**Background**

A home appliance brand that sells only online wants a robot vacuum that also mops, with a dock that charges it and empties it. Buyers live in flats and houses with hard floors, low carpet and pets. They return robots that choke on hair, stick under furniture or arrive broken. A contract injection moulder will make 100,000 sets a year. Its moulds have two plates and outside slides but no lifters, and final assembly is by hand.

**Goals**

- Vacuum and wipe in one run, and find its way in dark rooms.
- Carry 0.4 kg of dirt and water: at least 0.2 L of dirt and 0.25 L of water.
- Run 90 minutes on hard floor at the lowest suction.
- Reach 2,000 Pa at the robot's fan with the inlet shut.
- Drive at 0.25 m/s or more, and cross sills of 15 mm.
- The dock stores ten full bins, and its owner disposes of the dirt without meeting dust.
- Hair can be cleared from the main brush without tools.

**Constraints**

- Robot: at most 380 mm across, bristles aside, and 105 mm high.
- Dock, shut: at most 250 mm wide, 200 mm deep and 420 mm high.
- The set weighs 8 kg at most.
- The dock runs on 230 V from a European socket, rated 800 W.
- Household safety to IEC 60335-2-2.
- The set survives an 80 cm drop in its carton.
- Factory cost: 110 euros a set, for a shop price near 350 euros.

The designer's answer:

**What the floor and the parcel ask**

I start with the weight. I allow 3.1 kg for the robot and add the 0.4 kg payload, so 34 N stands on the floor. On carpet I take a rolling drag of a fifth of that, 7 N, and 2 N for a wet cloth. Each of two wheels of 34 mm radius then needs 9 / 2 × 0.034 = 0.15 N m. A 15 mm sill is harder. With all the weight on two wheels, each lifts 17 N over a lever of √(34² − 19²) = 28 mm, which takes 0.48 N m.

In the dock, the load is suction. I choose a fan that pulls 17 kPa when blocked. On a lid over an opening of about 275 cm², that is 470 N.

**Emptying backwards**

The robot could drive over a port under its belly, but the wiping cloth wants that place. The belly is also only 10 mm off the floor, so without a ramp, a duct with 2 mm walls would have 6 mm left for hair and grit. I put the port in the bin's rear wall instead, and the robot backs into a hollow in the dock.

That fixes the robot's plan. The bin is a drawer 130 mm wide at the rear, with the water tank as its roof. The wheels stand ahead of it on a 221 mm track, and the battery lies farther forward. A full tank lifts the nose, so a steel plate of 110 × 32 × 4 mm sits over the battery, and a small wheel behind the cloth catches the tail.

For finding its way, a camera is flat but blind in the dark. I buy a spinning laser scanner. Its turret raises the robot from 77 to 95 mm, which the height limit allows.

In the dock, a bagless cup would show the owner the dust, so I use a bag. It sits above the fan: the bag is changed from the top, and the 1.16 kg fan stays low when the robot bumps the dock.

**Wheels that drop**

The cost aim decides for brushed motors in wheels and main brush. A wheel motor gives 25 mN m at stall and 6,000 rpm unloaded. Three stages of 3, 2.5 and 2.83 to 1 would give 0.53 N m at stall before losses, too little for the sill. A fourth of 2.83 makes 60:1. At 82 rpm the motor still has 4.4 mN m, which is 0.20 N m at the wheel with a quarter lost, against 0.15 needed. The driver limits the wheel to 0.5 N m. That puts 0.5 / 0.0136 = 37 N on the last teeth, about 24 MPa on a 6.4 mm face of module 0.8.

The gears alternate between acetal and PA6, because unlike plastics run quieter and wear less on each other. The axle turns in a sintered bush of 5 × 9 × 8 mm. The PC-ABS gear case is itself the swing arm. It turns 26° and lets the wheel fall 27 mm. A tension spring pulls with 12 N on a lever of 39.5 mm, and the tyre stands 60 mm from the pivot, so the spring alone presses it down with 8 N. At full drop only about 3 N is left. I accept that, since a switch then reports a lifted wheel.

**Hair and the main brush**

The brush motor drives a square socket at 6.4:1. At 1,100 rpm it has 11.6 mN m left, or 0.063 N m at the brush after losses. I estimate the need at 0.06 N m, so the margin is too thin for a guess: the drag has to be measured on carpet, and a stronger motor fitted if it is higher. The controller reads the current and stops a jammed brush. The socket gear runs in two ball bearings, since hair and side load would wear plain ones.

The whole brush housing swings on two pins, 6.5° up and 1.5° down, to follow carpet. A silicone bellows joins it to the bin. The ABS guard has two hooks in front and two thumb latches behind, so the brush comes out by hand.

The side brush is a bought 2 W gearmotor: 0.04 N m at 160 rpm takes 0.7 W. The suction fan is a bought brushless unit of 2,700 Pa. The bumper moves 4 mm back. Its guides turn a 3 mm side knock into 3.4 mm of rearward travel, which presses the two switches' levers by 0.8 mm, against 1.4 mm from the front. Unless the switches trip at that, their paddles must stand closer.

Spinning mops would need at least one more drive. A fixed plate fed by a small pump is cheaper. The grooves of its manifold fork twice, so the way to each of the four drip holes is equally long.

**Air through the dock**

A rubber mouth on two springs gives 5 mm as the robot arrives. Behind it, the bellows measure 46 × 18 mm inside and the riser 32 mm: 820 and 804 mm², so the air rises as fast as it comes in and lifts the grit. The robot's own port, 40 × 15 mm, is the narrowest place.

The lid cannot be one sheet. At 17 kPa, 3 mm of ABS over that opening would dish by several millimetres and could leave its seal. I weld a ribbed base and a top into a hollow lid.

The fan's motor is a brushed mains type. At two emptyings of 20 s a day it runs 20 hours in five years, so a brushless one would be money wasted. It stands on a rubber foot inside a rubber ring, which also spares it in a drop. The housing round it is flame retardant, and a grille with 2.6 mm slots keeps fingers out.

**Moulds without lifters**

At 100,000 sets, nearly every plastic piece is injection moulded: ABS for covers, clear ABS for bin and tank, PC where infrared must pass. Without lifters, a barb can't be undercut from inside, so the plate has a window under each hook of guard and mop and steel comes up through it. Most hidden edges where the mould halves shut on each other lean 3.5°. The riser is sawn from extruded tube, contacts are stamped brass, knurled pins are cold headed, and foam seals are die cut.

**Putting it together**

Wheel, brush and caster units are built aside. The chassis takes the caster from below, and sensors, side brush drive, wheels, brush housing, fan and main board from above, then the bumper. The upper frame is plugged in while it hangs above, then closed. Battery, bottom cover, guard, side brush and mop follow from below. Looms run round the wheel covers, with slack at the arm pivots. The dock is built upward from its sole, with its leads plugged before the lower shell hides the board. On the robot's main board, sockets with the same plug share a pin-out, so a wrong plug does no harm. The battery comes out once the side brush and the bottom cover are off.

**Check against the brief**

- Robot size: met, 342 mm over the rub rail and 95 mm high.
- Sticking under furniture: open. An edge 84 to 95 mm up passes over the bumper and the laser's beam and can wedge the fixed turret. The turret needs a bump switch, which the model lacks.
- Dock size: met, 223 mm wide, 178 mm deep over the hinge and 380 mm high.
- Mass: met, 6.86 kg.
- Dark rooms: met by the laser scanner. Vacuuming and wiping in one run: met on hard floor. On low carpet the fixed plate can't raise its wet cloth: open until it gets a lift or the brand agrees to bar carpets from wet runs.
- Payload: met, 0.23 L of dirt and 0.30 L of water. The balance with a full tank is to be tested.
- Speed: met, 82 rpm gives 0.29 m/s.
- Suction: met at the fan, 2,700 Pa.
- Run time: to be tested. The pack holds 46 Wh, so 90 minutes allow 31 W. Everything but the fan takes about 24 W, which leaves 7 W for suction. At full suction I expect some 47 minutes.
- Sill of 15 mm: missed with a square edge, which meets the bumper's strip above its bevel, at 14.2 mm, and counts as a knock. To be tested with a sloped or rounded edge: torque has only 4% in hand on a guessed weight, so the driver's limit must rise and the teeth be recalculated, and grip may not suffice. Before release, the chassis' front rim and the bumper must rise until the strip between them and the floor clears 15 mm, and the fixed skids behind it must reach as high, so that they take the edge and lift the nose. The tyres' grip then has to be tested on a square edge too. The model still lacks the raised rim and bumper and the higher-reaching skids.
- Ten bins: met. The bag holds about 3.2 L, or thirteen bins. Disposal without dust is to be tested.
- Hair without tools: met. A clog in the dock's floor duct does need a screwdriver.
- Supply: met, 230 V and 800 W with a European plug.
- IEC 60335-2-2 and the carton drop: to be tested. The carton and its cushions aren't drawn yet.
- Cost: not costed. Parts, moulds and assembly have to be priced against the 110 euros before release. Brushed motors, the fixed mop plate and the sawn riser serve it.

design.py (build123d, millimetres) builds the pieces and their assembly, and ends with product, the parts list, where each made piece names the folder of its shop programs. Its other words: bodies: what moves as one, the first standing still; joins: how the copies of a body hold; joints: a tree, each at 0 in the pose drawn; stops: copies that meet at the end of a range; couples: gears, screws, belts and cables; springs: their two ends; cables: drawn only; order: each copy with the way it comes from, and how far; show: about six seconds of the product at work; slings: cloth or cord fast to two bodies; bends: pressed aside as the other moves; limbs: a latch, tab or flap that bends as part of its piece; yearly: how many are made in a year; spec: the ratings, loads, sizes and flows of such a product; drives: what moves each axis; tools: tool points with their payload. Part 1 of 5:

FILE: design.py
"""Lidar vacuuming and mopping robot, backed into its self-emptying dock. The robot faces -y; its left side is +x."""

from functools import cache
from math import acos, atan2, cos, degrees, hypot, pi, radians, sin, sqrt, tan

from build123d import *


def step(point, length, angle):
    """The place that lies a length from a point, at an angle from the first axis."""
    return (point[0] + length * cos(radians(angle)), point[1] + length * sin(radians(angle)))


def polar(r, bearing):
    """A place in the plan; bearings run from the robot's front toward its left."""
    return step((0, 0), r, bearing - 90)


def pair(*points):
    """Each place and its mirror image on the other side."""
    return [(side * p[0], *p[1:]) for p in points for side in (1, -1)]


def about(middle, size):
    return (middle - size / 2, middle + size / 2)


DRAFT = 0.6
LEAN = tan(radians(DRAFT))
SHUT_OFF = 3.5  # the lean of an edge along which the halves of a mould shut on each other
SHUT_LEAN = tan(radians(SHUT_OFF))
SKIN = 1.6  # wall of the small mouldings
WALL = 2.0  # wall of the covers
COVE, ROOT = 0.8, 0.5  # radii inside a corner between walls, and at the root of a rib

# Thread-forming screws ST2.9 and ST2.2 (ISO 7049): boss, pilot, clearance hole, well for the head
BOSS, PILOT, CLEAR, WELL = 6.2, 2.3, 3.2, 6.6
SMALL_BOSS, SMALL_PILOT, SMALL_CLEAR, SMALL_WELL = 4.4, 1.7, 2.4, 4.6

# Robot body
BODY_R, CORE_R, REAR_R = 169.4, 161.5, 166.7  # outer wall; what the bumper rides round; floor inside the rear wall
BELLY_Z, SKIRT_Z, TOP_Z, TURRET_Z = 10, 15, 77, 95
FLOOR_Z, FLOOR_TOP = 15.3, 17.5
APRON_Z, APRON_END, DECK_Z, DECK_TOP = 63, -9.5, 72.4, 74.4
FRAME_WALL, FRAME_START, WALL_LEAN = 2.2, 94.6, (TOP_Z - SKIRT_Z) * LEAN
FRONT_POSTS, SIDE_POSTS = pair((49, -133)), pair((149, 12))
REAR_POSTS = pair((92, 128))
FRAME_POSTS = FRONT_POSTS + SIDE_POSTS + REAR_POSTS
POST_CORE, DISC_HOOKS, DISC_CATCH, DISC_HOOK_W = 6, pair((58, -141), (150, -25), (101, 120)), 65.5, 8
COVER_BOSSES = [(-60, -50), (62, -39)]
COVER_R, COVER_END, COVER_SEAT = 150.4, 65.7, 13.3
RAMP_R, RAMP_Z = 145, 11.4  # the cover's rim rises from this radius to this height
COVER_NOTCHES, COVER_NOTCH = (28, 56, 85.5), 7  # the bearings of the notches in each side of that rim, and the degrees that each takes
COVER_STUD = (0, -30)  # where the cover is gated
VENT_AT, VENT_COLUMNS, VENT_ROWS, VENT_PITCH, VENT_D, VENT_Z = 108.5, 15, 7, 3.9, 2.6, 53.5
FLAP_SIZE, FLAP_Y, FLAP_Z = (53, 18), 53, 28
PAD_AT, PAD_SIZE, PAD_Z = pair((44, -112)), (20, 15), 9.2
SPRING_PIN_D, SPRING_PIN_TOP = 3, 24  # the pins that press on the pads from inside
CONTACT_T, TAB_W, TAB_END, TAB_PLAY = 0.4, 8, 1.2, 0.1  # the tabs' ends are bent over behind the wall
PAD_WALL, REAR_PAD_WALL, BLADE_WALL = 2.8, 2.6, 1.8
REAR_PAD_AT, REAR_PAD_SIZE, REAR_PAD_R = 26, (16, 10), 169.3
HOMING_X, HOMING_Z, HOMING_D = 84, 66.5, 6
CLIFF_AT, CLIFF_SIZE = [((0, -150), 0), ((146, -37), 76), ((-146, -37), -76)], (22, 6.4)
CLIFF_Z, CLIFF_CLIP = 12.6, (6, 0.5)  # the sensors' faces; width and barb of their clips
SKID_W, SKID_TIP, SKID_FOOT = 27, (-5.4, 13), (3, BELLY_Z)  # the ramp round each cliff sensor, as (y, z) from its middle
BUTTON_Y, BUTTON_X, BUTTON_SIZE, DISH_R, DISH_DEPTH = -88, 12, (52, 10), 92, 0.7
KEY_ROOT, BUTTON_GATE = BUTTON_Y - 20, 8

# Bumper
BUMPER_END, BUMPER_FOOT, BUMP = 91.4, 3.4, 4
SIDE_BUMP = (3, 3.4)  # a knock from the side moves it so far across, and its guides then move it so far back
WINDOW_SIZE, SIDE_WINDOW_SIZE, SIDE_WINDOW_Y, WINDOW_Z = (64, 20), (60, 20), -68, 47.5
EYE_SIZE, EYE_SEATS = (22, 10), (3, 8, 8)  # infrared modules, and how deep each sits behind its window
RAIL_END, RAIL_H, RAIL_T = 85, 7, 2
STRIP_R, STRIP_Z = 151.5, 12.4
STRIP_SCREWS = [polar(162.5, side * a) for a in (14, 39, 67, 83.5) for side in (1, -1)]
GUIDE_PINS, GUIDE_D = pair((66, -141.5), (132, -84)), 5
RUNNERS, RUNNER_R, RUNNER_Z = (-60.5, -9, 9, 60.5), 156, FLOOR_TOP + 0.1  # bearings of the lugs on which the bumper slides over the chassis
LEAF_Y, LEAF_Z, LEAF_T, LEAF_W, LEAF_FLAT, LEAF_ARM, LEAF_ANGLE = -151.5, 41, 0.4, 8, 20, 38, 5.6
LEAF_SCREWS = pair((7, -141))
BUMP_SWITCHES, BUMP_SWITCH_Z = pair((80, -129)), 24
SWITCH_PITCH, SWITCH_T, SWITCH_REACH, SWITCH_TIP, SWITCH_STROKE = 6.5, 5.8, 7.7, 5, 1.4  # subminiature microswitch 13 x 6

# Lidar
LIDAR_AT, TURRET_R, TURRET_DISC_R = (0, -28), 38, 31
LIDAR_Z, LIDAR_EARS = 64, [step((0, 0), 45, 45 + 90 * k) for k in range(4)]
SLIT_Z, SLIT_POST = (79.5, 87.5), 5  # the slit's heights; the degrees that each post takes
BELT_Z, BELT_D, HEAD_PULLEY_R, MOTOR_PULLEY_R, LIDAR_MOTOR_X = 67.5, 1.6, 28, 5, -48

# Drive wheels; places on the arm are (y, z)
AXLE, TYRE_R, TYRE_X, TYRE_W, TREADS = (6, 34), 34, 101.5, 18, 20
WELL_IN, WELL_OUT, WELL_FRONT, WELL_STEP, WELL_REAR = 100.5, 136.5, -38, 25, 43
PIVOT, DROP, CASE_X, CASE_H = (-54, 28), 26, 120.5, 13.6
STAGES = [(0.5, 12, 36), (0.6, 12, 30), (0.8, 12, 34), (0.8, 12, 34)]  # module, pinion, wheel: 60 to 1
MESH_ANGLES = (190, 115, 190, 165)  # from each wheel toward its pinion
SHIFT, BACKLASH = 0.3, 0.12
SHAFTS = [AXLE]  # motor, three pins, axle
for (module, pinion, wheel), angle in zip(STAGES[::-1], MESH_ANGLES[::-1]):
    SHAFTS.insert(0, step(SHAFTS[0], module * (pinion + wheel) / 2, angle))
GEAR_SPANS = [((2.2, 5.2), (5.2, 9.2)), ((5.6, 9.0), (9.0, 13.2)), ((9.6, 13.2), (2.2, 9.6))]  # wheel, pinion, above the case's back
PIN_D, PIN_STOP, PIN_SLOT, AXLE_D, PIVOT_D, HUB_R = 2, 0.5, 0.4, 5, 4, 30
LID_SCREWS = [(-42, 28), (-21, 54), (15.5, 51)]
WHEEL_MOTOR_SCREWS = [step(SHAFTS[0], 8.5, MESH_ANGLES[0] + a) for a in (90, -90)]  # 370 motor: M2.5, 17 apart
LUG_Y, LUG_T, LUG_W, SPRING_Z, SPRING_X, SPRING_POST_Y = -60, 3, 7, 67.5, 131.5, 21.5
LUG_POST_D, SPRING_POST_D = 4.2, 4.8
LUG_POST_Y = LUG_Y + (LUG_POST_D - LUG_T) / 2
LUG_BARB_W, LUG_CATCH = 2.4, SPRING_X - CASE_X + 0.6  # the barb that keeps the spring's hook on the lug's post
BAY_IN, BAY_FRONT, BAY_REAR, ROOF_Z, ROOF_TOP = 80.5, -67, -26.5, 59.8, 61.4
WHEEL_COVER_SCREWS, EAR_SIZE, EAR_Z = [(95, -72.4), (120, -72.4), (129, 30.4)], (8, 9.2), 25
LIFT_SWITCH, LIFT_SWITCH_Z, MOTOR_LEAD = (119, -33.3), 64.4, (87, -42)

# Caster and side brush
CASTER_AT, CASTER_WELL, CASTER_TRAIL, CASTER_R, CASTER_W = (0, -121), 47, 8, 12, 19
CASTER_ROOF, CASTER_WEB, SLEEVE_Z, SLEEVE_SCREW, STEM_D = 32, 21, 41, 10, 4
BRUSH_AT, BRUSH_R, BRUSH_HUB_D, BRUSH_ARM, BRUSH_POSE = (-104, -99), 98, 26, 35, 47
BRUSH_RING = (14, 15.6, 11)  # the cover's collar round the hub: radii and lower edge
BRUSH_MOTOR, BRUSH_EARS, BRUSH_SEAT = (24, -11), [(8, 17), (9, -20)], 25  # from the brush's axis

# Main roller; places are (y, z)
ROLLER, ROLLER_X, MOUTH_W, ROLLER_R, CORE_D, CORE_L, BAR_X = (21, 19), -6, 152, 18.9, 22, 146, 38
TUNNEL_R, RIM_Z, FLOAT_AT, FLOAT, SINK, ARM_X, HOOK_X = 20.3, 11, (-24, 22), 6.5, 1.5, 52, 30
RIDGE_R, RIDGE_W, ROW_SWING, ROW_HALF = 13.2, 4.8, 45, 70  # the tufts stand on two ridges that swing so many degrees each way
TUFT_DEPTH = 3.4


def row_angle(z):
    return -ROW_SWING * cos(pi * z / ROW_HALF)


TUFTS = [(z, row + round(row_angle(z))) for row in (0, 180) for z in range(-62, 63, 4) if abs(z) != BAR_X]  # along the core; angle
GUARD_X, GUARD_Y, GUARD_Z, LATCH_X, LATCH_NOTCH = (-96, 85), (-6, 62), 5.9, 40, 28
BOWS, BOW_Y, BOW_TOP, BOW_W, BOW_CATCH, BOW_TURN = about(ROLLER_X, 2 * LATCH_X + 6), (52, 60), 30, 10, RIM_Z + 3, 4.5  # the latches' sprung bows
BOW_FRAME_W, BOW_FRAME_END = BOW_W + 8, BOW_Y[1] + 2.6  # the housing's frame round each bow
FLOAT_STOPS, FLOAT_STOP_Y, FLOAT_STOP_H = about(ROLLER_X, BOWS[1] - BOWS[0] + BOW_FRAME_W - 3), BOW_FRAME_END - 2, 8  # the ribs that these frames meet when the housing is lifted
FLOAT_STOP_Z = FLOAT_AT[1] + (BOW_FRAME_END - FLOAT_AT[0]) * sin(radians(FLOAT)) + (BOW_CATCH - FLOAT_AT[1]) * cos(radians(FLOAT))
THROAT, THROAT_Z, CUFF_Y, THROAT_END, BARB_W = (46, 18), 30, (44, 48.5), 49.6, 36
ROLLER_CASE_X, ROLLER_CASE_H = 72, 10.8
ROLLER_STAGES, ROLLER_ANGLES = [(0.6, 12, 44), (0.8, 12, 26), (0.8, 26, 21)], (178, 160, 80)  # 6.4 to 1
ROLLER_SHAFTS = [ROLLER]  # motor, pin, idler pin, roller
for (module, pinion, wheel), angle in zip(ROLLER_STAGES[::-1], ROLLER_ANGLES[::-1]):
    ROLLER_SHAFTS.insert(0, step(ROLLER_SHAFTS[0], module * (pinion + wheel) / 2, angle))
ROLLER_MOTOR_SCREWS = [step(ROLLER_SHAFTS[0], 8, ROLLER_ANGLES[0] + a) for a in (90, -90)]  # 385 motor: M2.5, 16 apart
ROLLER_CASE_SCREWS, ROLLER_LID_SCREWS = [(31, 41.5), (39.5, 35.5), (-2.6, 17)], [(-2.5, 26), (27, 52)]
ROLLER_CASE_PEGS, PEG_D = [(33, 29), (5, 24)], 3
DRIVE_BEARING, LID_BEARING = (10, 15, 4), (4, 7, 2.5)  # ball bearings 6700 and MR74: bore, outside, width
DRIVE_BEARING_Z, LID_BEARING_Z = 1, ROLLER_CASE_H + 0.1
SADDLES = [(ROLLER_X + side * (ARM_X + 7.8), FLOAT_AT[0] - 5.2) for side in (1, -1)]

BOX_X, BOX_FRONT, BIN_Z, TANK_Z, TANK_TOP, TANK_T, BAY_WALL = 65, 67, 17.8, 43.5, 71, 1.2, 64
BAY_TOP, NOSE_Y, BRIDGE_W, BRIDGE_Z = 51.5, 28, 56, THROAT_Z + THROAT[1] / 2 + 2.2  # the tank's nose reaches over the bay's wall
BRIDGE_Y = BAY_WALL - (BRIDGE_Z - THROAT_Z) * SHUT_LEAN
TANK_FLOOR = TANK_Z + TANK_T
PORT, PORT_Z, PORT_WALL, PORT_RECESS = (40, 15), 30, 156.6, 30
HINGE_Z, HINGE_OFF, HINGE_X, FLAP_OPEN = 41, 2.4, 25, 60
HINGES_Y = (BOX_FRONT + 1.8 + HINGE_OFF, PORT_WALL + HINGE_OFF)
AIR_AT, AIR_SIZE = (100, 32.5), (50, 13)  # the window from the bin to the fan
FILTER_AT, FILTER_W, FILTER_T, FILTER_Z, FILTER_ROOF, PLEATS = (16, 114.7), 62, 11, 41.5, 60, 24  # 38 cm2 of face and 270 cm2 of pleats
HATCH_X, HATCH_Y, HATCH_Z, BIN_FLOOR, DOOR_T, DOOR_LAP = (-55, 49), (72, 150), 20, 21.3, 1.5, 3
DOOR_HINGE, DOOR_OPEN, DOOR_PINS = (56.5, 20.1), 120, (HATCH_Y[0] + 9.4, HATCH_Y[1] - 7)  # as (x, z); the y of the pins' tips
DOOR_GATE = 8  # the width of the gate in the middle of the door's rear edge
CLASP_X, CLASP_Y, CLASP_W, CLASP_Z, CLASP_TURN = -62.8, 110, 12, 34, 4.5  # the door's latch
MAGNET, BIN_MAGNET, MOP_MAGNET, HALL_SIZE = (4, 2), (-61.7, 84), (-80, 128), (6, 9, 2.4)
HALL_AT = [(-BOX_X - 6.6, BIN_MAGNET[1]), MOP_MAGNET]
LATCH_Y, LATCH_SIZE, LATCH_TRAVEL = 160.5, (24, 8.6), 3
FILL_AT, FILL_D, OUTLET = (-30, 100), 15, (-46, 46.4)
FAN_AT, FAN_Z, DUCT_X, DUCT_TOP = (100, 82), 44, BOX_X + 1.8, 42
FAN_SCREWS = [step((0, 0), 20.5, 60 + 120 * k) for k in range(3)]
DUCT_SCREWS = [(98, 59.6), (122.9, 82), (72, 133)]
SNOUT_Y, SNOUT_Z, SNOUT_SIZE, SNOUT_END = 61, 54, (22, 16), 137
PUMP_AT, PUMP_EAR, PUMP_SEAT, NOZZLE_AT = (-104, 74), 14, 26, (-74, 112)
SPEAKER_R, SPEAKER_Z, MAIN_SWITCH_R = 156, 40, 152
COIL_D, COIL_WIRE, COIL_L = 5, 0.45, 18

# Battery, board, mop
BATTERY_AT, BATTERY_SIZE, POCKET_X, POCKET_ROOF = (-4, -74.5), (135, 38, 21), (-72, 76), 35
BATTERY_Z, BATTERY_PAD = 13, (120, 18, 1.5)  # its underside; the foam above it is squeezed by a third
BOARD_Z, BOARD_T, BOARD_SCREWS = 56, 1.6, pair((22, -77), (66, -84), (30, -127))
BOARD_OUTLINE = [(92, -70), (-92, -70), (-92, -108), (-72, -124), (-42, -124), (-38, -134), (38, -134), (42, -124), (72, -124), (92, -108)]
SOCKETS = {  # pins, the mouth's place on the board's edge, and the way it faces
    "battery": (3, (92, -77.5), 0), "main switch": (2, (92, -89), 0), "speaker": (4, (-92, -89), 180), "side brush": (2, (-92, -78), 180),
    "blower": (4, (49, -70), 90), "roller": (2, (37.5, -70), 90), "lidar": (5, (0, -70), 90), "presence": (4, (-12.4, -70), 90),
    "homing": (4, (-40.4, -70), 90), "contacts": (2, (-49.6, -70), 90), "pump": (3, (-56.8, -70), 90),
    "front eye": (3, (-19, -134), 270), "front cliff": (3, (19, -134), 270)}
for name, (pins, (x, y), facing) in {"wheel": (6, (68, -70), 90), "cliff": (3, (92, -98.5), 0), "eye": (3, (85.5, -113.2), -51.3), "bumper": (2, (77, -120), -51.3), "pad": (2, (63, -124), 270)}.items():
    SOCKETS |= {f"left {name}": (pins, (x, y), facing), f"right {name}": (pins, (-x, y), 180 - facing)}
# Sockets of one series and pin count have one pin-out, so that a plug in the wrong one does no harm; spare cavities key the pump's and the speaker's
POWER_SOCKETS, MOTOR_SOCKETS = ("battery", "main switch"), ("blower", "roller", "side brush")  # JST VH, 10 A, and JST XH, 3 A
SMALL_SOCKETS = ("left bumper", "right bumper", "pump", "speaker")  # Molex PicoBlade, 1 A; the others are JST PH, 2 A
WEIGHT_SIZE, WEIGHT_Z, WEIGHT_SCREWS = (110, 32, 4), 47, pair((44, -77))
MOP_FRONT, MOP_R, MOP_Z, MOP_WHEEL, MOP_WHEEL_R = 66, 166.5, 3, 159, 5
MOP_HOOKS, MOP_HOOK_W, MOP_RAMP, MOP_FLOOR, MOP_GATE = pair((132, 88)), 7.6, 0.75, MOP_Z + 1.8, 10
CLOTH_T, TAPE_SIZE, TAPES = 4, (60, 20, 2), pair((60, 83)) + [(0, 134)]  # the cloth is squeezed by a quarter, which gives 3 to 4 N on the floor
DRIP_PITCH, FORK_PITCH, GROOVE, SPOUT_Z = 70, 6, (2, 0.8), FLOOR_Z - 2
DRIPS = [(k * DRIP_PITCH / 2, NOZZLE_AT[1] - 2 * FORK_PITCH) for k in (-3, -1, 1, 3)]

# Dock
DOCK_X, DOCK_FRONT, DOCK_REAR, DOCK_H, DOCK_DRAFT, DOCK_WALL = 110.5, 147, 312, 380, 0.52, 3.2
FRONT_BULGE, SIDE_BULGE, FRONT_CORNER, REAR_CORNER = 6, 2, 32, 26
HEM_Z, BLACK_TOP, SOFFIT_Z, SEAM_Z, RIM_TOP = 1, 120, 128, 174, 365
SETBACK = 3  # a bevel leads from the white front back to the black one, and runs out round the corners
HOLLOW_R, BLACK_END, LAMP_SIZE = 175, 201, (30, 5)
FLANGE_TOP, LID_Z, LID_SPLIT = 366.6, 367, 375.5
LID_HINGE, LID_OPEN, KNUCKLE_X, KNUCKLE_W, CHEEK_W, HEEL = (314.2, 369), 100, 30, 8, 3.4, 10
LID_PIN_X = KNUCKLE_X - KNUCKLE_W / 2 - CHEEK_W - 0.6
CONTACT_X, CONTACT_Z, CARRIER_SIZE, BLADE_SIZE, CONTACT_TRAVEL = 65, 54, (32, 15), (26, 10), 3
DOCK_MOUTH, DOCK_THROAT, DOCK_MOUTH_Z, MOUTH_TRAVEL = (74, 37), (48, 22), 28, 5
BRACKET_Y, MOUTH_SPRING_X, BRACKET_SCREWS = 199, 43, pair((54, 24), (38, 59))
SOLE_Z, SOLE_TOP, SOLE_SCREWS, FEET = 3, 6, pair((98, 222), (62, 298.5)), pair((88, 178), (84, 288))
DOCK_FAN_AT, CUP_R, CUP_Z = (10, 244), 58.5, 68
CUP_POSTS = [step(DOCK_FAN_AT, 44, a) for a in (-45, 45, 135)]
CUP_EARS = [step(DOCK_FAN_AT, 64.5, 45 + 90 * k) for k in range(4)]
RISER_AT, RISER_D, RISER_Z, FLOOR_DUCT_TOP = (-74, 240), 36, (44, 265), 44
FLOOR_DUCT_SCREWS = [(35.2, 237.7, 15), (-3, 267, 90), (-74, 213, 270)]  # each boss, and the way that it stands off the duct's wall
DUCT_COVER_SCREWS = [(33.2, 224, 0), (-25, 264.2, 90), (-91.1, 257.1, 135), (-50, 215.8, 270)]
DUCT_COVER_Z, DUCT_FLOOR, GASKET_T = (3.6, 5.3), DOCK_MOUTH_Z - THROAT[1] / 2 - 0.4, 1  # the cover's flange; its floor is level with the inlet
EXHAUST_SIZE, EXHAUST_Z, EXHAUST_Y, EXHAUST_FOAM = (66, 62), 105, 302.3, (70, 66, 6)  # the fan housing's snout and the filter behind it
SLOT_SIZE, SLOT_PITCH = (26, 3.4), 7
HOLDER_Z, BAG_INLET_Z, HOLDER_OUTLET, COLLAR_X, COLLAR_SIZE, HOLDER_TOP = 250, 286, (33, 25), -51, (60, 72), 308
COLLAR_T, COLLAR_GAP, COLLAR_LIP = 3, 0.4, 0.7  # the bag's collar at the slot's mouth, its gap to the holder's face, and the free height of its foam lip
DOCK_BOARD_AT, DOCK_BOARD_Z = (71, 251), 15
DOCK_BOARD_OUTLINE = [(-23, -42), (21, -42), (21, -8), (29, 0), (29, 39), (25, 43), (-23, 43)]
DOCK_BOARD_SCREWS = pair((16, -37)) + [(-18, 38), (23, 37)]
DOCK_SOCKETS = {"mains": (0, 37), "supply in": (-15, 25), "fan": (20.5, 10.5), "supply out": (-15, -7), "bag": (-16, -17), "lamp": (15, -17), "beacon": (14, -26), "contacts": (-2, -37)}
MAINS_SOCKETS, CHARGE_SOCKETS = ("mains", "supply in", "fan"), ("supply out", "contacts")  # JST VH with 7.92 between its pins, and JST XH for 20 V; the others are JST PH
SUPPLY_AT, SUPPLY_EAR, CORD_AT, CORD_HOLE, SADDLE_W, BEACON_Z = (-58, 280), 28, (10, 14), 10, 16, 98
CHAMBER_Z = SEAM_Z + DOCK_WALL
CHAMBER_FLOOR, BEACON_Y = CHAMBER_Z + DOCK_WALL, HOLLOW_R + DOCK_WALL + 0.4
BAG_LEAD, BAG_LEAD_HOLE, FAN_LEAD, FAN_LEAD_HOLE = (RISER_AT[0], RISER_AT[1] + 32), 12, step(DOCK_FAN_AT, 39, 0), 16  # each hole passes its lead's plug
BAG_RIB_H, BAG_RIB_TOP, BAG_RIB_DEPTH, GRILLE_R, GRILLE_SLOT, GRILLE_PITCH = 16, 80, 4, 22, 2.6, 4
WALL_RIBS_X, WALL_RIBS_Y = (-45, -5, 25, 65), (195, 230, 265)
FLOOR_RIBS = {-150: 100, -120: 82, -90: 74, -60: 82, -30: 88, 0: 78, 30: 82, 60: 52, 90: 46, 120: 52, 150: 82}  # each one's angle and reach from the fan's axis

SUB, KEEP = Mode.SUBTRACT, Mode.INTERSECT


# ---------------------------------------------------------------- features that many pieces share


def tapered(face, z0, z1, draft=DRAFT):
    """A face of the XY plane, drawn from z0 to z1; it has its size at z0 and narrows by the draft."""
    way = 1 if z1 > z0 else -1
    solid = Solid.extrude(face.moved(Pos(0, 0, z0)), (0, 0, z1 - z0))
    if not draft:
        return solid
    sides = [f for f in solid.faces() if f.bounding_box().size.Z > 1e-4]
    return solid.draft(sides, Plane((0, 0, z0), z_dir=(0, 0, way)), draft)


class Drawn(BasePartObject):
    """A drafted extrusion of a sketch."""

    def __init__(self, sketch, z0, z1, draft=DRAFT, mode=Mode.ADD):
        super().__init__(Part([tapered(face, z0, z1, draft) for face in sketch.faces()]), mode=mode)


class Pad(Drawn):
    """A drafted block, rib or pocket between two x, two y and two z."""

    def __init__(self, xs, ys, zs, r=0, draft=DRAFT, mode=Mode.ADD):
        (x0, x1), (y0, y1) = sorted(xs), sorted(ys)
        super().__init__(outline([(x0, y0), (x1, y0), (x1, y1), (x0, y1)], r), *zs, draft, mode)


class Post(BasePartObject):
    """A drafted round that has its diameter at z0."""

    def __init__(self, d, z0, z1, draft=DRAFT, mode=Mode.ADD):
        base, high = Plane((0, 0, z0), z_dir=(0, 0, z1 - z0)), abs(z1 - z0)
        solid = Solid.make_cone(d / 2, d / 2 - high * tan(radians(draft)), high, base) if draft else Solid.make_cylinder(d / 2, high, base)
        super().__init__(solid, mode=mode)


class Bore(Post):
    """A straight hole; with a lead-in at z0 if asked."""

    def __init__(self, d, z0, z1, lead=0, mode=SUB):
        super().__init__(d, z0, z1, 0, mode)
        if lead:
            Post(d + 2 * lead, z0, z0 + (1.2 * lead if z1 > z0 else -1.2 * lead), 45, mode)


class Pilot(Post):
    """The drafted hole in which a screw forms its thread, entered at z0."""

    def __init__(self, d, z0, z1):
        super().__init__(d + 0.1, z0, z1, mode=SUB)
        Post(d + 0.7, z0, z0 + (0.36 if z1 > z0 else -0.36), 45, SUB)


class Seat(Post):
    """A long hole, entered at z0: drafted as far as its last stretch, which is straight."""

    def __init__(self, d, z0, z1, straight):
        way = 1 if z1 > z0 else -1
        super().__init__(d + 2 * (abs(z1 - z0) - straight) * LEAN, z0, z1 - way * straight, mode=SUB)
        Bore(d, z1 - way * straight, z1)
        Post(d + 0.8, z0, z0 + way * 0.5, 45, SUB)


class Rod(BasePartObject):
    """A round from one point to another."""

    def __init__(self, d, start, end, mode=Mode.ADD):
        way = Vector(end) - Vector(start)
        super().__init__(Solid.make_cylinder(d / 2, way.length, Plane(start, z_dir=way)), mode=mode)


class Turned(BasePartObject):
    """A profile of (radius, z[, corner radius]) revolved about z, all round or between two bearings."""

    def __init__(self, profile, start=0, end=360, mode=Mode.ADD):
        face = outline(profile).moved(Rot(0, 0, start - 90) * Rot(90, 0, 0))
        super().__init__(Solid.revolve(face, end - start, Axis.Z), mode=mode)


class Across(BasePartObject):
    """An outline of (y, z) drawn along x."""

    def __init__(self, face, x0, x1, mode=Mode.ADD):
        super().__init__(Solid.extrude(face.moved(Plane.YZ.offset(x0).location), (x1 - x0, 0, 0)), mode=mode)


class Along(BasePartObject):
    """An outline of (x, z) drawn along y."""

    def __init__(self, face, y0, y1, mode=Mode.ADD):
        super().__init__(Solid.extrude(face.moved(Plane.XZ.offset(-y0).location), (0, y1 - y0, 0)), mode=mode)


def outline(points, r=0):
    """A polygon's face; a point's third number, or else r, rounds that corner."""
    edges, ends = [], []
    for a, b, c in zip(points[-1:] + points[:-1], points, points[1:] + points[:1]):
        radius, corner = b[2] if len(b) > 2 else r, Vector(*b[:2])
        u, v = (Vector(*a[:2]) - corner).normalized(), (Vector(*c[:2]) - corner).normalized()
        half = acos(max(-1, min(1, u.dot(v)))) / 2
        reach = radius / tan(half)
        ends.append((corner + u * reach, corner + v * reach))
        if radius:
            edges.append(Edge.make_three_point_arc(ends[-1][0], corner + (u + v).normalized() * (radius / sin(half) - radius), ends[-1][1]))
    edges += [Edge.make_line(a[1], b[0]) for a, b in zip(ends, ends[1:] + ends[:1]) if (a[1] - b[0]).length > 1e-6]
    return facing_up(Face(Wire(edges)))


def facing_up(face):
    return face if face.normal_at().Z > 0 else -face


def oblong(size, r=None, grow=0):
    """A rectangle about the origin with round corners, or with round ends if r is left out."""
    x, y = size[0] / 2 + grow, size[1] / 2 + grow
    return outline([(-x, -y), (x, -y), (x, y), (-x, y)], min(x, y) if r is None else max(r + grow, 0))


def panel(xs, ys, r=0, grow=0):
    """A rectangle between two x and two y."""
    return oblong((xs[1] - xs[0], ys[1] - ys[0]), r, grow).moved(Pos(sum(xs) / 2, sum(ys) / 2))


def wrapped(circles, inset=0):
    """The outline that a band takes round circles (x, y, r), listed anticlockwise."""
    circles = [((x, y), r - inset) for x, y, r in circles]
    normals = [degrees(atan2(b[1] - a[1], b[0] - a[0]) - acos((ra - rb) / hypot(b[0] - a[0], b[1] - a[1]))) for (a, ra), (b, rb) in zip(circles, circles[1:] + circles[:1])]
    edges = []
    for k, (centre, r) in enumerate(circles):
        enter, leave = normals[k - 1], normals[k]
        edges.append(Edge.make_three_point_arc(step(centre, r, enter), step(centre, r, enter + (leave - enter) % 360 / 2), step(centre, r, leave)))
        edges.append(Edge.make_line(step(centre, r, leave), step(*circles[(k + 1) % len(circles)], leave)))
    return facing_up(Face(Wire(edges)))


def sector(r0, r1, start, end):
    """Part of a ring, between two bearings."""
    inner, outer = ([polar(r, a) for a in (start, (start + end) / 2, end)] for r in (r0, r1))
    return facing_up(Face(Wire([Edge.make_three_point_arc(*outer), Edge.make_line(outer[2], inner[2]), Edge.make_three_point_arc(*inner), Edge.make_line(inner[0], outer[0])])))


def teeth(module, count, shift=0.0):
    """An involute gear's outline, 20 degrees, with a tooth on the x axis."""
    pitch, pressure = module * count / 2, radians(20)
    base, tip, root = pitch * cos(pressure), pitch + module * (0.95 + shift), pitch - module * (1.25 - shift)
    involute = lambda r: tan(acos(min(base / r, 1))) - acos(min(base / r, 1))
    half = lambda r: degrees((pi / 2 + 2 * shift * tan(pressure) - BACKLASH) / count + involute(pitch) - involute(r))
    low = max(base, root) if base - root > 0.05 else root
    edges = []
    for k in range(count):
        at = lambda r, side, turn=k: step((0, 0), r, turn * 360 / count + side * half(r))
        for side in (-1, 1):
            edges.append(Edge.make_three_point_arc(at(low, side), at((low + tip) / 2, side), at(tip, side)))
            if low > root:
                edges.append(Edge.make_line(at(root, side), at(low, side)))
        edges += [Edge.make_line(at(tip, -1), at(tip, 1)), Edge.make_line(at(root, 1), at(root, -1, k + 1))]
    return facing_up(Face(Wire(edges)))


def level(shape, z):
    """The edges of a shape that lie at a height."""
    return shape.edges().filter_by(lambda edge: all(abs((edge @ t).Z - z) < 0.001 for t in (0, 0.4, 1)))


def inside_corners(shape):
    """The edges at which two faces of a shape meet in a sharp inside corner."""
    sides = {}
    for face in shape.faces():
        for edge in face.edges():
            sides.setdefault(edge, []).append(face.normal_at(edge @ 0.5))
    return ShapeList(edge for edge, normals in sides.items() if normals[0].cross(normals[-1]).dot(edge % 0.5) < -0.5)


def on_wall(bearing, r, z):
    """A frame on the round body: z points outward and y up."""
    return Plane((*polar(r, bearing), z), x_dir=(*step((0, 0), 1, bearing), 0), z_dir=(*polar(1, bearing), 0)).location


def facing_rear(x, y, z):
    """A frame whose z points to the rear and whose y points down."""
    return Location((x, y, z), (-90, 0, 0))


def facing_left(x, y=0, z=0):
    """A frame whose z points to the left, x to the rear and y up."""
    return Plane((x, y, z), x_dir=(0, 1, 0), z_dir=(1, 0, 0)).location


def wall_r(z):
    """The body's outer radius at a height."""
    return BODY_R - (z - SKIRT_Z) * LEAN


def bumper_r(z):
    """The bumper's inner radius at a height."""
    return BODY_R - BUMPER_FOOT + (z - SKIRT_Z) * LEAN


def radial_slab(bearing, foot, head, r0=CORE_R + 0.1):
    """A slab through the round wall at a bearing; foot and head give its two faces, measured along the wall."""
    section = outline([(foot[0], SKIRT_Z), (foot[1], SKIRT_Z), (head[1], TOP_Z), (head[0], TOP_Z)])
    return Solid.extrude(section.moved(Pos(0, -r0) * Rot(90, 0, 0)), (0, -14, 0)).moved(Rot(0, 0, bearing))


def bosses(points, z0, z1, depth, small=False):
    """Screw bosses from z0 to z1, each with a pilot hole from its free end."""
    with Locations(*points):
        Post((SMALL_BOSS if small else BOSS) + 2 * abs(z1 - z0) * LEAN, z0, z1)
        Pilot(SMALL_PILOT if small else PILOT, z1, z1 - depth if z1 > z0 else z1 + depth)


def switch_seat(place, z0):
    """The seat of a microswitch that lies at a place, on a peg and a screw; it rises from z0 below it."""
    with Locations(place):
        Pad((-2, 6), (-0.7, 0.7), (z0, 0))
        with Locations((-SWITCH_PITCH / 2, 0)):
            Post(SMALL_BOSS, z0, 0)
            Pilot(1.5, 0, -4.8)
        with Locations((SWITCH_PITCH / 2, 0)):
            Post(3, z0, 0)
            Post(1.9, 0, 3, 0)


def tab_window(size, z0, z1, mode=SUB):
    """The window through which a contact's two tabs reach."""
    return Pad(about(0, TAB_W + 0.2), about(0, size[1] + TAB_PLAY), (z0, z1), draft=0, mode=mode)


def hook(x, width, y, way, z0, catch, thick=1.1, barb=0.9, ramp=0):
    """A snap arm on z0 with its face at y; the barb points the given way along y, and with a ramp it lets go when pulled."""
    crest = catch + ramp
    profile = [(0, z0), ((catch - z0) * LEAN, catch), (barb, crest), (barb, crest + 0.5), (-0.3, crest + 2.6), (-thick, crest + 2.6), (-thick - 0.3, z0)]
    Across(outline([(y + way * u, z) for u, z in profile]), *about(x, width))


def flanks(x, width, z, ys, top):
    """The room between two flanks that lean for a shut-off, and are a width apart at a height."""
    half = lambda height: width / 2 + (z - height) * SHUT_LEAN
    return Along(outline([(x - half(0), 0), (x + half(0), 0), (x + half(top), top), (x - half(top), top)]), *ys, Mode.PRIVATE)


def tapered_hook(width, y, z0, catch, thick, ramp):
    """A snap arm that widens toward its root; the barb has the given width and points along y."""
    with BuildPart() as arm:
        hook(0, 2 * width, y, 1, z0, catch, thick, ramp=ramp)
        add(flanks(0, width, catch, about(y, 6), catch + 6), mode=KEEP)
    return arm.part


def bumper_way(r):
    """The room of a round on the bumper: straight back, or along a flank that turns a side knock rearward."""
    flank = [(0.25, 0), SIDE_BUMP, (0.3, BUMP)]
    return wrapped([(x, y, r) for x, y in flank + [(-x, y) for x, y in flank[::-1]]])


# ---------------------------------------------------------------- robot body


def cliff_places(z=0):
    return [Location((x, y, z), (0, 0, turn)) for (x, y), turn in CLIFF_AT]


def wheel_opening(side, arm_front):
    corners = [(WELL_IN, WELL_FRONT), (WELL_OUT, arm_front), (WELL_OUT, WELL_STEP), (CASE_X + 2, WELL_STEP), (CASE_X + 2, WELL_REAR), (WELL_IN, WELL_REAR)]
    if arm_front < WELL_FRONT:
        corners[1:1] = [(CASE_X - 1, WELL_FRONT), (CASE_X - 1, arm_front)]
    return outline([(side * x, y) for x, y in corners], 2)


def bump_switch_places():
    return [Location((x, y, BUMP_SWITCH_Z), (0, 0, 180)) for x, y in BUMP_SWITCHES]


def brush_ears():
    return [(BRUSH_AT[0] + x, BRUSH_AT[1] + y) for x, y in BRUSH_EARS]


def pump_ears():
    return [(PUMP_AT[0] + side * PUMP_EAR, PUMP_AT[1]) for side in (1, -1)]


def battery_pocket(grow=0, mode=Mode.PRIVATE):
    """The battery's room, open below; with grow, its walls."""
    ys = about(BATTERY_AT[1], BATTERY_SIZE[1] + 1.4 + 2 * grow)
    return Pad((POCKET_X[0] - grow, POCKET_X[1] + grow), ys, (FLOOR_Z, POCKET_ROOF + grow), 1 + grow, mode=mode)


def under_bridge(grow=0, behind=0):
    """The way of the steel that forms the bridge over the bellows from below."""
    spread = (BRIDGE_Z - FLOOR_Z) * SHUT_LEAN + grow
    return Pad(about(0, BRIDGE_W + 2 * spread), (BAY_WALL - 12, BRIDGE_Y + spread + behind), (FLOOR_Z, BRIDGE_Z), draft=SHUT_OFF, mode=Mode.PRIVATE)


def under_float_stops(grow=0):
    """The way of the steel that forms the roller housing's upper stops from below."""
    spread = (FLOAT_STOP_Z - FLOOR_Z) * SHUT_LEAN + grow
    return [Pad(about(x, SKIN + 2 * (ROOT + spread)), (FLOAT_STOP_Y - spread, BAY_WALL + 0.2 + spread), (FLOOR_Z, FLOAT_STOP_Z), draft=SHUT_OFF, mode=Mode.PRIVATE) for x in FLOAT_STOPS]

def make_chassis():
    """The floor that carries every module"""
    rail_x, rail_end = BOX_X + 0.3, 148
    with BuildPart() as chassis:
        with BuildSketch(Plane.XY.offset(FLOOR_Z)):
            Circle(CORE_R)
            add(sector(CORE_R - 9, REAR_R, FRAME_START + 1.2, 358.8 - FRAME_START))
            with BuildSketch(mode=Mode.PRIVATE) as sill:
                Circle(BODY_R - 0.2)
                with Locations((0, BODY_R)):
                    Rectangle(2 * BOX_X, 50, mode=KEEP)
            add(sill.sketch)
            with Locations(*STRIP_SCREWS):
                add(bumper_way(SMALL_BOSS / 2 + 0.5), mode=SUB)
            with Locations(*GUIDE_PINS):
                add(bumper_way(GUIDE_D / 2), mode=SUB)
            add([wheel_opening(side, -50) for side in (1, -1)], mode=SUB)
            add(panel((GUARD_X[0] - 1, GUARD_X[1] + 2.5), (-12, BAY_WALL), 2), mode=SUB)
            with Locations(*cliff_places()):
                SlotOverall(*CLIFF_SIZE, mode=SUB)
            with Locations(*MOP_HOOKS):
                Rectangle(4, 8.4, mode=SUB)
            with Locations(BRUSH_AT):
                Circle(8, mode=SUB)
            with Locations(*FRAME_POSTS, *DUCT_SCREWS):
                Circle(CLEAR / 2, mode=SUB)
        extrude(amount=FLOOR_TOP - FLOOR_Z)
        Turned([(BODY_R - 0.2, FLOOR_Z), (BODY_R - 1.9, FLOOR_Z), (BODY_R - 1.8, BELLY_Z), (BODY_R - 0.3, BELLY_Z)], 166, 194)  # the dock's mouth seals on this apron
        # battery pocket and caster well, open below
        battery_pocket(WALL, Mode.ADD)
        fillet(level(inside_corners(chassis), FLOOR_TOP), COVE)
        with Locations(CASTER_AT):
            Post(CASTER_WELL + 2 * WALL, FLOOR_Z, CASTER_ROOF + WALL)
            Pad(about(0, CASTER_WEB), (0, CASTER_WELL / 2 + WALL), (FLOOR_Z, CASTER_ROOF + WALL))  # closes the slits between the well and the pocket
        fillet(inside_corners(chassis).filter_by(lambda edge: edge.bounding_box().size.Z > CASTER_ROOF / 3), ROOT)
        with Locations(COVER_STUD):  # room for the vestige of the cover's sprue
            Post(8, FLOOR_Z, FLOOR_Z + 0.7, 45, SUB)
        with Locations(*COVER_BOSSES):
            Post(BOSS + 0.3, FLOOR_Z, FLOOR_Z + 11)
            Pilot(PILOT, FLOOR_Z, FLOOR_Z + 9.5)
        battery_pocket(0, SUB)
        with Locations(CASTER_AT):
            Post(CASTER_WELL, FLOOR_Z, CASTER_ROOF, mode=SUB)
        corners = inside_corners(chassis)
        fillet(level(corners, POCKET_ROOF) + level(corners, CASTER_ROOF), COVE)
        Pad(about(BATTERY_AT[0] + BATTERY_SIZE[0] / 2 + 1, 1.6), (BATTERY_AT[1] - 20.5, BATTERY_AT[1] - 6), (POCKET_ROOF, FLOOR_TOP + 3))
        with Locations(CASTER_AT):
            Bore(8.2, CASTER_ROOF + WALL, CASTER_ROOF, 0.4)
        Pad((POCKET_X[1] - 18, POCKET_X[1] - 2), about(BATTERY_AT[1] + 2, 10), (POCKET_ROOF, POCKET_ROOF + WALL), 2, 0, SUB)  # way of the battery's lead
        bosses(WEIGHT_SCREWS, POCKET_ROOF + WALL, WEIGHT_Z, WEIGHT_Z - POCKET_ROOF - WALL)
        bosses([(side * SLEEVE_SCREW, CASTER_AT[1]) for side in (1, -1)] + LEAF_SCREWS, CASTER_ROOF + WALL, SLEEVE_Z, 7, True)
        # board posts: four on the battery's roof, two cored from below
        bosses(BOARD_SCREWS[:4], POCKET_ROOF + WALL, BOARD_Z, BOARD_Z - POCKET_ROOF - WALL)
        with Locations(*BOARD_SCREWS[4:]):
            Post(BOSS + 1.2, FLOOR_TOP, BOARD_Z)
            Post(4, FLOOR_Z, BOARD_Z - 14, mode=SUB)
            Pilot(PILOT, BOARD_Z, BOARD_Z - 12)
        bosses(brush_ears(), FLOOR_TOP, BRUSH_SEAT, 8, True)
        bosses(pump_ears(), FLOOR_TOP, PUMP_SEAT, 9)
        bosses(pair(*WHEEL_COVER_SCREWS), FLOOR_TOP, EAR_Z, 8.2)
        for place in bump_switch_places():
            switch_seat(place, FLOOR_TOP - BUMP_SWITCH_Z)
        # saddles of the roller housing
        top = FLOAT_AT[1] + 2.15
        for side, (x, y) in zip((1, -1), SADDLES):
            Pad((x - side * 2, x + side * 3.8), (y, FLOAT_AT[0] + 4.2), (FLOOR_TOP, top))
            bosses([(x, y)], FLOOR_TOP, top, 7.5)
            Across(outline([(FLOAT_AT[0] + u, z, r) for u, z, r in ((-2.25, top + 1, 0), (-2.1, FLOAT_AT[1] - 2.1, 2), (2.1, FLOAT_AT[1] - 2.1, 2), (2.25, top + 1, 0))]), x - side * 4, x + side * 1.9, SUB)
        # the bin's bay: side rails, and a front wall with a bridged notch for the bellows and a keyhole for the water valve
        Pad(about(0, 2 * rail_x + 4), (BAY_WALL, BAY_WALL + 2.2), (FLOOR_TOP, BAY_TOP))
        add(under_bridge(behind=1.3))  # the notch's jambs lean
        add(under_bridge(), mode=SUB)
        Pad((-rail_x - 2.2, -rail_x), (BAY_WALL + 1, rail_end), (FLOOR_TOP, BAY_TOP))
        Pad((rail_x, rail_x + 2.2), (AIR_AT[0] + 38, rail_end), (FLOOR_TOP, BAY_TOP))
        fillet(level(inside_corners(chassis), FLOOR_TOP).filter_by(lambda edge: edge.center().Y > BAY_WALL + 1.5 and abs(edge.center().X) < rail_x + 2.3 and edge.geom_type == GeomType.LINE), ROOT)
        Pad(about(0, THROAT[0] + 2.7), (BAY_WALL - 1, BAY_WALL + 4), (BAY_TOP, THROAT_Z - THROAT[1] / 2 - 1), mode=SUB)
        Pad(about(0, BRIDGE_W), (BRIDGE_Y - SKIN, BRIDGE_Y), (BRIDGE_Z, BRIDGE_Z + 6))
        for side in (1, -1):
            Pad((side * (THROAT[0] / 2 + 1.4), side * BRIDGE_W / 2), (BRIDGE_Y - 1, BAY_WALL + 1), (BRIDGE_Z, BRIDGE_Z + 6))
        Pad(about(OUTLET[0], 6.56), (BAY_WALL - 1, BAY_WALL + 4), (BAY_TOP, OUTLET[1]), draft=0, mode=SUB)
        Rod(7, (OUTLET[0], BAY_WALL - 1, OUTLET[1]), (OUTLET[0], BAY_WALL + 4, OUTLET[1]), SUB)
        for x in FLOAT_STOPS:  # the roller housing's upper stops
            Pad(about(x, SKIN), (FLOAT_STOP_Y, BAY_WALL + 1), (FLOAT_STOP_Z, FLOAT_STOP_Z + FLOAT_STOP_H))
        fillet(inside_corners(chassis).filter_by(lambda edge: abs(edge.center().Z - FLOAT_STOP_Z - FLOAT_STOP_H / 2) < 0.1 and abs(edge.center().Y - BAY_WALL) < 0.3), ROOT)
        add(under_float_stops(), mode=SUB)
        Drawn(fan_duct_plan(SKIN + 0.1) - fan_duct_plan(SKIN + 1.3), FLOOR_TOP, FLOOR_TOP + 2.4, 0)  # the tongue that locates and seals the fan's duct
        with Locations(*HALL_AT):
            Drawn(oblong(HALL_SIZE[:2], 0.5, 1.3) - oblong(HALL_SIZE[:2], 0.5, 0.1), FLOOR_TOP, FLOOR_TOP + 1.2, 0)
        with Locations(*PAD_AT):  # seats of the spring pins
            Post(6, FLOOR_TOP, FLOOR_TOP + 2.5)
            Bore(SPRING_PIN_D - 0.04, FLOOR_Z, FLOOR_TOP + 2.5, 0.3)
        with Locations(NOZZLE_AT):
            Post(3.2, FLOOR_TOP, FLOOR_TOP + 7)  # takes a hose of bore 2
            Bore(1.4, FLOOR_Z, FLOOR_TOP + 7)
        # sockets for the main switch and the speaker
        with Locations(Location((*polar(MAIN_SWITCH_R, VENT_AT), 0), (0, 0, VENT_AT))):
            Pad((-9.8, 9.8), (-5.8, 5.8), (FLOOR_TOP, FLOOR_TOP + 8), 1)
            Pad((-8.15, 8.15), (-4.15, 4.15), (FLOOR_TOP + 8, FLOOR_TOP + 2), mode=SUB)
            Pad((-6, 6), (-2, 2), (FLOOR_TOP + 2, FLOOR_TOP), draft=0, mode=SUB)
        with Locations(Location((*polar(SPEAKER_R, -VENT_AT), 0), (0, 0, -VENT_AT))):
            for side in (1, -1):
                Pad((side * 11, side * 16), (-4.5, 4.5), (FLOOR_TOP, SPEAKER_Z))
            with Locations(Location((0, 0, SPEAKER_Z), (90, 0, 0))):
                Bore(28, -2.5, 2.5)
    return chassis.part


def skid():
    """The section of a tongue of the cover that rises into its notch in the bumper's strip."""
    return outline([SKID_TIP, SKID_FOOT, (SKID_FOOT[0], SKID_FOOT[1] + WALL), (SKID_TIP[0], SKID_TIP[1] + WALL)])


def make_bottom_cover():
    top, dish_r, dish_z = BELLY_Z + WALL, 40, 12.6
    with BuildSketch() as plan:
        Circle(COVER_R)
        add(sector(COVER_R - 9, REAR_R - 1, 95.8, 264.2))
        with Locations((0, COVER_END)):
            Rectangle(400, 200, align=(Align.CENTER, Align.MIN), mode=SUB)
    with BuildPart() as cover:
        Drawn(plan.sketch, BELLY_Z, top, 0)
        for start in (95.8, 247.2):  # the rim rises to the chassis behind the bumper
            Turned([(REAR_R - 5, BELLY_Z), (REAR_R - 1, BELLY_Z), (REAR_R - 1, FLOOR_Z), (REAR_R - 2.8, FLOOR_Z), (REAR_R - 3, top), (REAR_R - 5, top)], start, start + 17)
            Turned([(REAR_R - 4, BELLY_Z), (REAR_R + 1, BELLY_Z), (REAR_R + 1, BELLY_Z + 5)], start - 3, start + 20, SUB)
        with Locations(BRUSH_AT):  # the dish in which the side brush turns
            Turned([(0, top - 1), (dish_r + 1, top - 1), (dish_r + 1, top), (dish_r - 14, dish_z + WALL), (0, dish_z + WALL)])
            Turned([(0, BELLY_Z - 1), (dish_r + 5, BELLY_Z - 1), (dish_r - 14, dish_z), (0, dish_z)], mode=SUB)
        Drawn(sector(STRIP_R - BUMP - 0.7, 200, -64.5, -28.5), BELLY_Z, FLOOR_Z, 0, SUB)
        with Locations(BRUSH_AT):
            Post(2 * BRUSH_RING[1], BRUSH_RING[2], dish_z + WALL, 0)
            Bore(2 * BRUSH_RING[0], BELLY_Z, FLOOR_Z)
        # a sill slides up the skids, then under the rim's ramp and the caster's belly
        Turned([(RAMP_R, BELLY_Z), (COVER_R + 0.1, BELLY_Z), (COVER_R + 0.1, RAMP_Z)], -BUMPER_END, BUMPER_END, SUB)
        for bearing in [side * a for a in COVER_NOTCHES for side in (1, -1)]:
            Drawn(sector(STRIP_R - BUMP - 0.7, 200, *about(bearing, COVER_NOTCH)), BELLY_Z, FLOOR_Z, 0, SUB)
        with Locations(*cliff_places()):
            Across(skid(), *about(0, SKID_W))
        with Locations(*PAD_AT):
            Pad(about(0, 34), about(0, 26), (BELLY_Z, PAD_Z), 4, 50)
            Drawn(oblong((27, 21), 2.5) - oblong((25, 19), 1.5), PAD_Z, PAD_Z + 0.3, 0, SUB)
            tab_window(PAD_SIZE, PAD_Z, top)
        Pad((-50, 50), (-93, -56), (BELLY_Z, BELLY_Z + 0.3), 3, 0, SUB)  # recess of the rating label
        with Locations(CASTER_AT):
            Post(CASTER_WELL + 3, top, FLOOR_Z, 0)
            Bore(CASTER_WELL, BELLY_Z - 1, BELLY_Z + 3)
            Post(CASTER_WELL, BELLY_Z + 3, FLOOR_Z, mode=SUB)
        with Locations(COVER_STUD):  # the rib across the stud bears on the chassis
            Post(4.6, top, FLOOR_Z)
            Pad((-8, 8), (-0.6, 0.6), (top, FLOOR_Z))
        for y in about(BATTERY_AT[1], 22):  # ribs under the battery
            Pad(about(BATTERY_AT[0], 120), about(y, 1.4), (top, BATTERY_Z))
        with Locations(*FRONT_POSTS, *SIDE_POSTS, *COVER_BOSSES):
            Post(10.8, top, FLOOR_Z, 3)
            Post(8, BELLY_Z, COVER_SEAT, 3, SUB)
            Bore(CLEAR, COVER_SEAT, FLOOR_Z)
        for side in (1, -1):
            Drawn(wheel_opening(side, WELL_FRONT), BELLY_Z, FLOOR_Z, 0, SUB)
        Pad(about(ROLLER_X, MOUTH_W), (COVER_END - 2.2, COVER_END), (top, FLOOR_Z), draft=1)
        Pad(about(0, MOP_GATE + 4), about(COVER_END, 6), (FLOOR_Z, FLOOR_Z - 2), draft=SHUT_OFF, mode=SUB)  # room for the vestige of the mop plate's gate
        Pad((GUARD_X[0] - 1, GUARD_X[1] + 1), (GUARD_Y[0] - 1, COVER_END - 2.2), (BELLY_Z, FLOOR_Z), 6, 0, SUB)
        for x in about(ROLLER_X, 2 * LATCH_X):  # room for a thumb behind each latch
            Pad(about(x, LATCH_NOTCH - 2), about(COVER_END, 6), (BELLY_Z, COVER_SEAT), mode=SUB)
        with Locations(*cliff_places()):
            Drawn(oblong(CLIFF_SIZE, grow=0.2), BELLY_Z, FLOOR_Z, 0, SUB)
            Pad(about(0, CLIFF_CLIP[0] + 0.6), about(0, CLIFF_SIZE[1] + 2 * CLIFF_CLIP[1] + 0.4), (BELLY_Z, FLOOR_Z), draft=0, mode=SUB)
    return cover.part


def vent_holes(side):
    """The staggered holes of one side's vent, all along the way that their slide draws"""
    spots = [(i - VENT_COLUMNS // 2, j - VENT_ROWS // 2) for i in range(VENT_COLUMNS) for j in range(VENT_ROWS) if (i + j) % 2 == 0]
    places = [beside(side, polar(BODY_R, VENT_AT + degrees(i * VENT_PITCH / BODY_R))[1], VENT_Z + j * VENT_PITCH) for i, j in spots]
    return [Solid.make_cylinder(VENT_D / 2, 7, Plane((0, 0, -5))).moved(place) for place in places]


def flap_place():
    return beside(1, FLAP_Y, FLAP_Z)


def flap_cut():
    return tapered(oblong(FLAP_SIZE, 3), 10, -16, 0).moved(flap_place())


def rear_cuts():
    """Windows for the rear contacts' tabs, and holes for the homing receivers"""
    x, y = polar(REAR_PAD_R - REAR_PAD_WALL / 2, 180 - REAR_PAD_AT)
    windows = [tapered(oblong((TAB_W + 0.8, REAR_PAD_SIZE[1] + TAB_PLAY), 0), -5, 6, 0).moved(facing_rear(side * x, y, CONTACT_Z)) for side in (1, -1)]
    return windows + [Solid.make_cylinder(HOMING_D / 2 + 0.05, 12, Plane((0, 0, -7))).moved(place) for place in homing_places()]


def rear_pad_places(r=REAR_PAD_R):
    return [on_wall(180 + side * REAR_PAD_AT, r, CONTACT_Z) for side in (1, -1)]


def homing_places():
    return [facing_rear(side * HOMING_X, sqrt(wall_r(HOMING_Z) ** 2 - (HOMING_X + HOMING_D / 2) ** 2), HOMING_Z) for side in (1, -1)]


def lidar_ears():
    return [(LIDAR_AT[0] + x, LIDAR_AT[1] + y) for x, y in LIDAR_EARS]


def disc_hook_places():
    """Frames under the top disc whose z points down and whose y points to the nearer side."""
    return [Plane((x, y, DECK_TOP), x_dir=(0, 1 if x > 0 else -1, 0), z_dir=(0, 0, -1)).location for x, y in DISC_HOOKS]


def under_apron(grow=0):
    """The room below the wall behind the bumper; its rear edge leans."""
    end = APRON_END + grow
    return Across(outline([(-200, 0), (end + APRON_Z * SHUT_LEAN, 0), (end, APRON_Z), (-200, APRON_Z)]), -200, 200, Mode.PRIVATE)


def make_upper_frame():
    rim_r, post_z = wall_r(TOP_Z), 31
    with BuildPart() as frame:
        # deck and the inner wall behind the bumper
        Turned([(0, DECK_TOP), (0, DECK_Z), (CORE_R - 2.6, DECK_Z, WALL / 2), (CORE_R - 2, FLOOR_TOP), (CORE_R, FLOOR_TOP), (CORE_R - 0.6, DECK_TOP)], -FRAME_START, FRAME_START)
        add(under_apron(), mode=SUB)
        # rear wall with its raised rim, closed by a return at each end
        outer = [(BODY_R, SKIRT_Z), (rim_r, TOP_Z, 1.6), (rim_r - 2.6, TOP_Z, 0.8), (rim_r - 3.2, DECK_TOP), (0, DECK_TOP), (0, DECK_Z)]
        Turned(outer + [(wall_r(DECK_Z) - FRAME_WALL, DECK_Z, WALL / 2), (BODY_R - FRAME_WALL, SKIRT_Z)], FRAME_START, 360 - FRAME_START)
        between = Turned([(CORE_R - 1.9, FLOOR_TOP), (BODY_R - 1.6, FLOOR_TOP), (BODY_R - 1.6, DECK_Z), (CORE_R - 2.5, DECK_Z)], 80, 280, Mode.PRIVATE)
        for side in (1, -1):
            section = outline([(0, FLOOR_TOP), (side * 1.6, FLOOR_TOP), (side * (1.6 + WALL_LEAN), DECK_Z), (0, DECK_Z)])
            add(Solid.extrude(section.moved(Pos(0, 4 - CORE_R) * Rot(90, 0, 0)), (0, -12, 0)).moved(Rot(0, 0, side * FRAME_START)) & between)
        add([radial_slab(side * FRAME_START, (-side, side * 0.05), (-side, side * (0.05 + WALL_LEAN))) for side in (1, -1)], mode=SUB)  # the ends lean for draft
        Pad(about(0, 2 * BOX_X + 2), (140, 180), (SKIRT_Z - 1, DECK_Z), mode=SUB)  # the bin's opening
        Pad((-8.3, 8.3), about(LATCH_Y - 2.5, 3.4), (DECK_Z, DECK_TOP), draft=0, mode=SUB)  # the latch's catch
        with Locations(*FRAME_POSTS):  # hollow posts
            Post(POST_CORE + 3.4, DECK_Z, post_z)
            Post(BOSS + 0.3, post_z, FLOOR_TOP)
            Pilot(PILOT, FLOOR_TOP, post_z - 0.5)
            Post(POST_CORE, DECK_TOP, post_z + 1.6, mode=SUB)
        with Locations(*disc_hook_places()):  # a window and a ledge for each of the top disc's hooks
            Pad(about(0, DISC_HOOK_W + 2), (0.2, 1.8), (DECK_TOP - DECK_Z, DECK_TOP - DISC_CATCH))
            Pad(about(0, DISC_HOOK_W + 0.4), (-2.2, 0.2), (0, DECK_TOP - DECK_Z), draft=0, mode=SUB)
        bosses(lidar_ears(), DECK_Z, LIDAR_Z + SKIN, DECK_TOP - LIDAR_Z - SKIN)
        with Locations(LIDAR_AT):
            Bore(2 * TURRET_R + 1, DECK_Z, DECK_TOP, 0.5)
        Pad(about(0, BUTTON_SIZE[0] + 3), (KEY_ROOT + 1, BUTTON_Y + 7), (DECK_Z, DECK_TOP), 1, 0, SUB)  # window and seat of the buttons
        Pad(about(0, BUTTON_SIZE[0] + 0.2), (KEY_ROOT - 5.1, KEY_ROOT + 2), (DECK_TOP - 1, DECK_TOP), draft=0, mode=SUB)
        Pad(about(0, BUTTON_GATE + 4), (KEY_ROOT - 5.7, KEY_ROOT), (DECK_TOP - 1, DECK_TOP), draft=0, mode=SUB)  # room for the vestige of their gate
        for place in homing_places():  # sockets of the homing receivers
            xs = about(place.position.X, HOMING_D + 3.4)
            Drawn(outline([(x, place.position.Y - 6.2) for x in xs] + [(x, sqrt((BODY_R - 1.8) ** 2 - x**2)) for x in xs[::-1]]), DECK_Z, HOMING_Z - HOMING_D / 2 - SKIN)
        with Locations(*rear_pad_places()):
            Pad(about(0, REAR_PAD_SIZE[0] + 3), about(0, REAR_PAD_SIZE[1] + 3), (-1.5, 0), 2, 30)
        add(vent_holes(1) + vent_holes(-1) + [flap_cut()] + rear_cuts(), mode=SUB)
    return frame.part


def make_top_disc():
    low = TOP_Z - DISH_DEPTH
    with BuildPart() as disc:
        Turned([(0, DECK_TOP), (CORE_R, DECK_TOP), (CORE_R - 0.1, TOP_Z, 1.6), (0, TOP_Z)])
        with Locations(LIDAR_AT):
            Turned([(0, DECK_Z), (TURRET_R + 0.6, DECK_Z), (TURRET_R + 0.6, DECK_TOP + 1), (TURRET_R + 6.5, TOP_Z - 0.1, 2), (TURRET_R + 14, low, 20), (DISH_R - 8, low, 20), (DISH_R + 8, TOP_Z + DISH_DEPTH), (0, TOP_Z + DISH_DEPTH)], mode=SUB)
        with Locations((0, BUTTON_Y)):
            Drawn(oblong(BUTTON_SIZE, 1.5, 0.3), TOP_Z, DECK_TOP, 0, SUB)
        with Locations(*disc_hook_places()):
            hook(0, DISC_HOOK_W, 0, 1, 0, DECK_TOP - DISC_CATCH, 0.9, 0.75)
    return disc.part


def make_button_strip():
    """Two keys on springy arms from one bar, each with a plunger down to its switch on the main board."""
    half, top, arm_z = BUTTON_SIZE[0] / 2, TOP_Z - DISH_DEPTH, DECK_TOP - 1
    with BuildPart() as strip:
        Pad((-half, half), (KEY_ROOT - 5, KEY_ROOT), (arm_z, DECK_TOP), draft=0)
        for side in (1, -1):
            for x in (4, half - 4):
                Pad(about(side * x, 2), (KEY_ROOT, BUTTON_Y), (arm_z, DECK_TOP), draft=0)
            Pad((side * 0.5, side * half), about(BUTTON_Y, BUTTON_SIZE[1]), (arm_z, top), 1.5, 1)
            with Locations((side * BUTTON_X, BUTTON_Y)):
                Post(3.6, arm_z, BOARD_Z + BOARD_T + 5.25)
    return strip.part
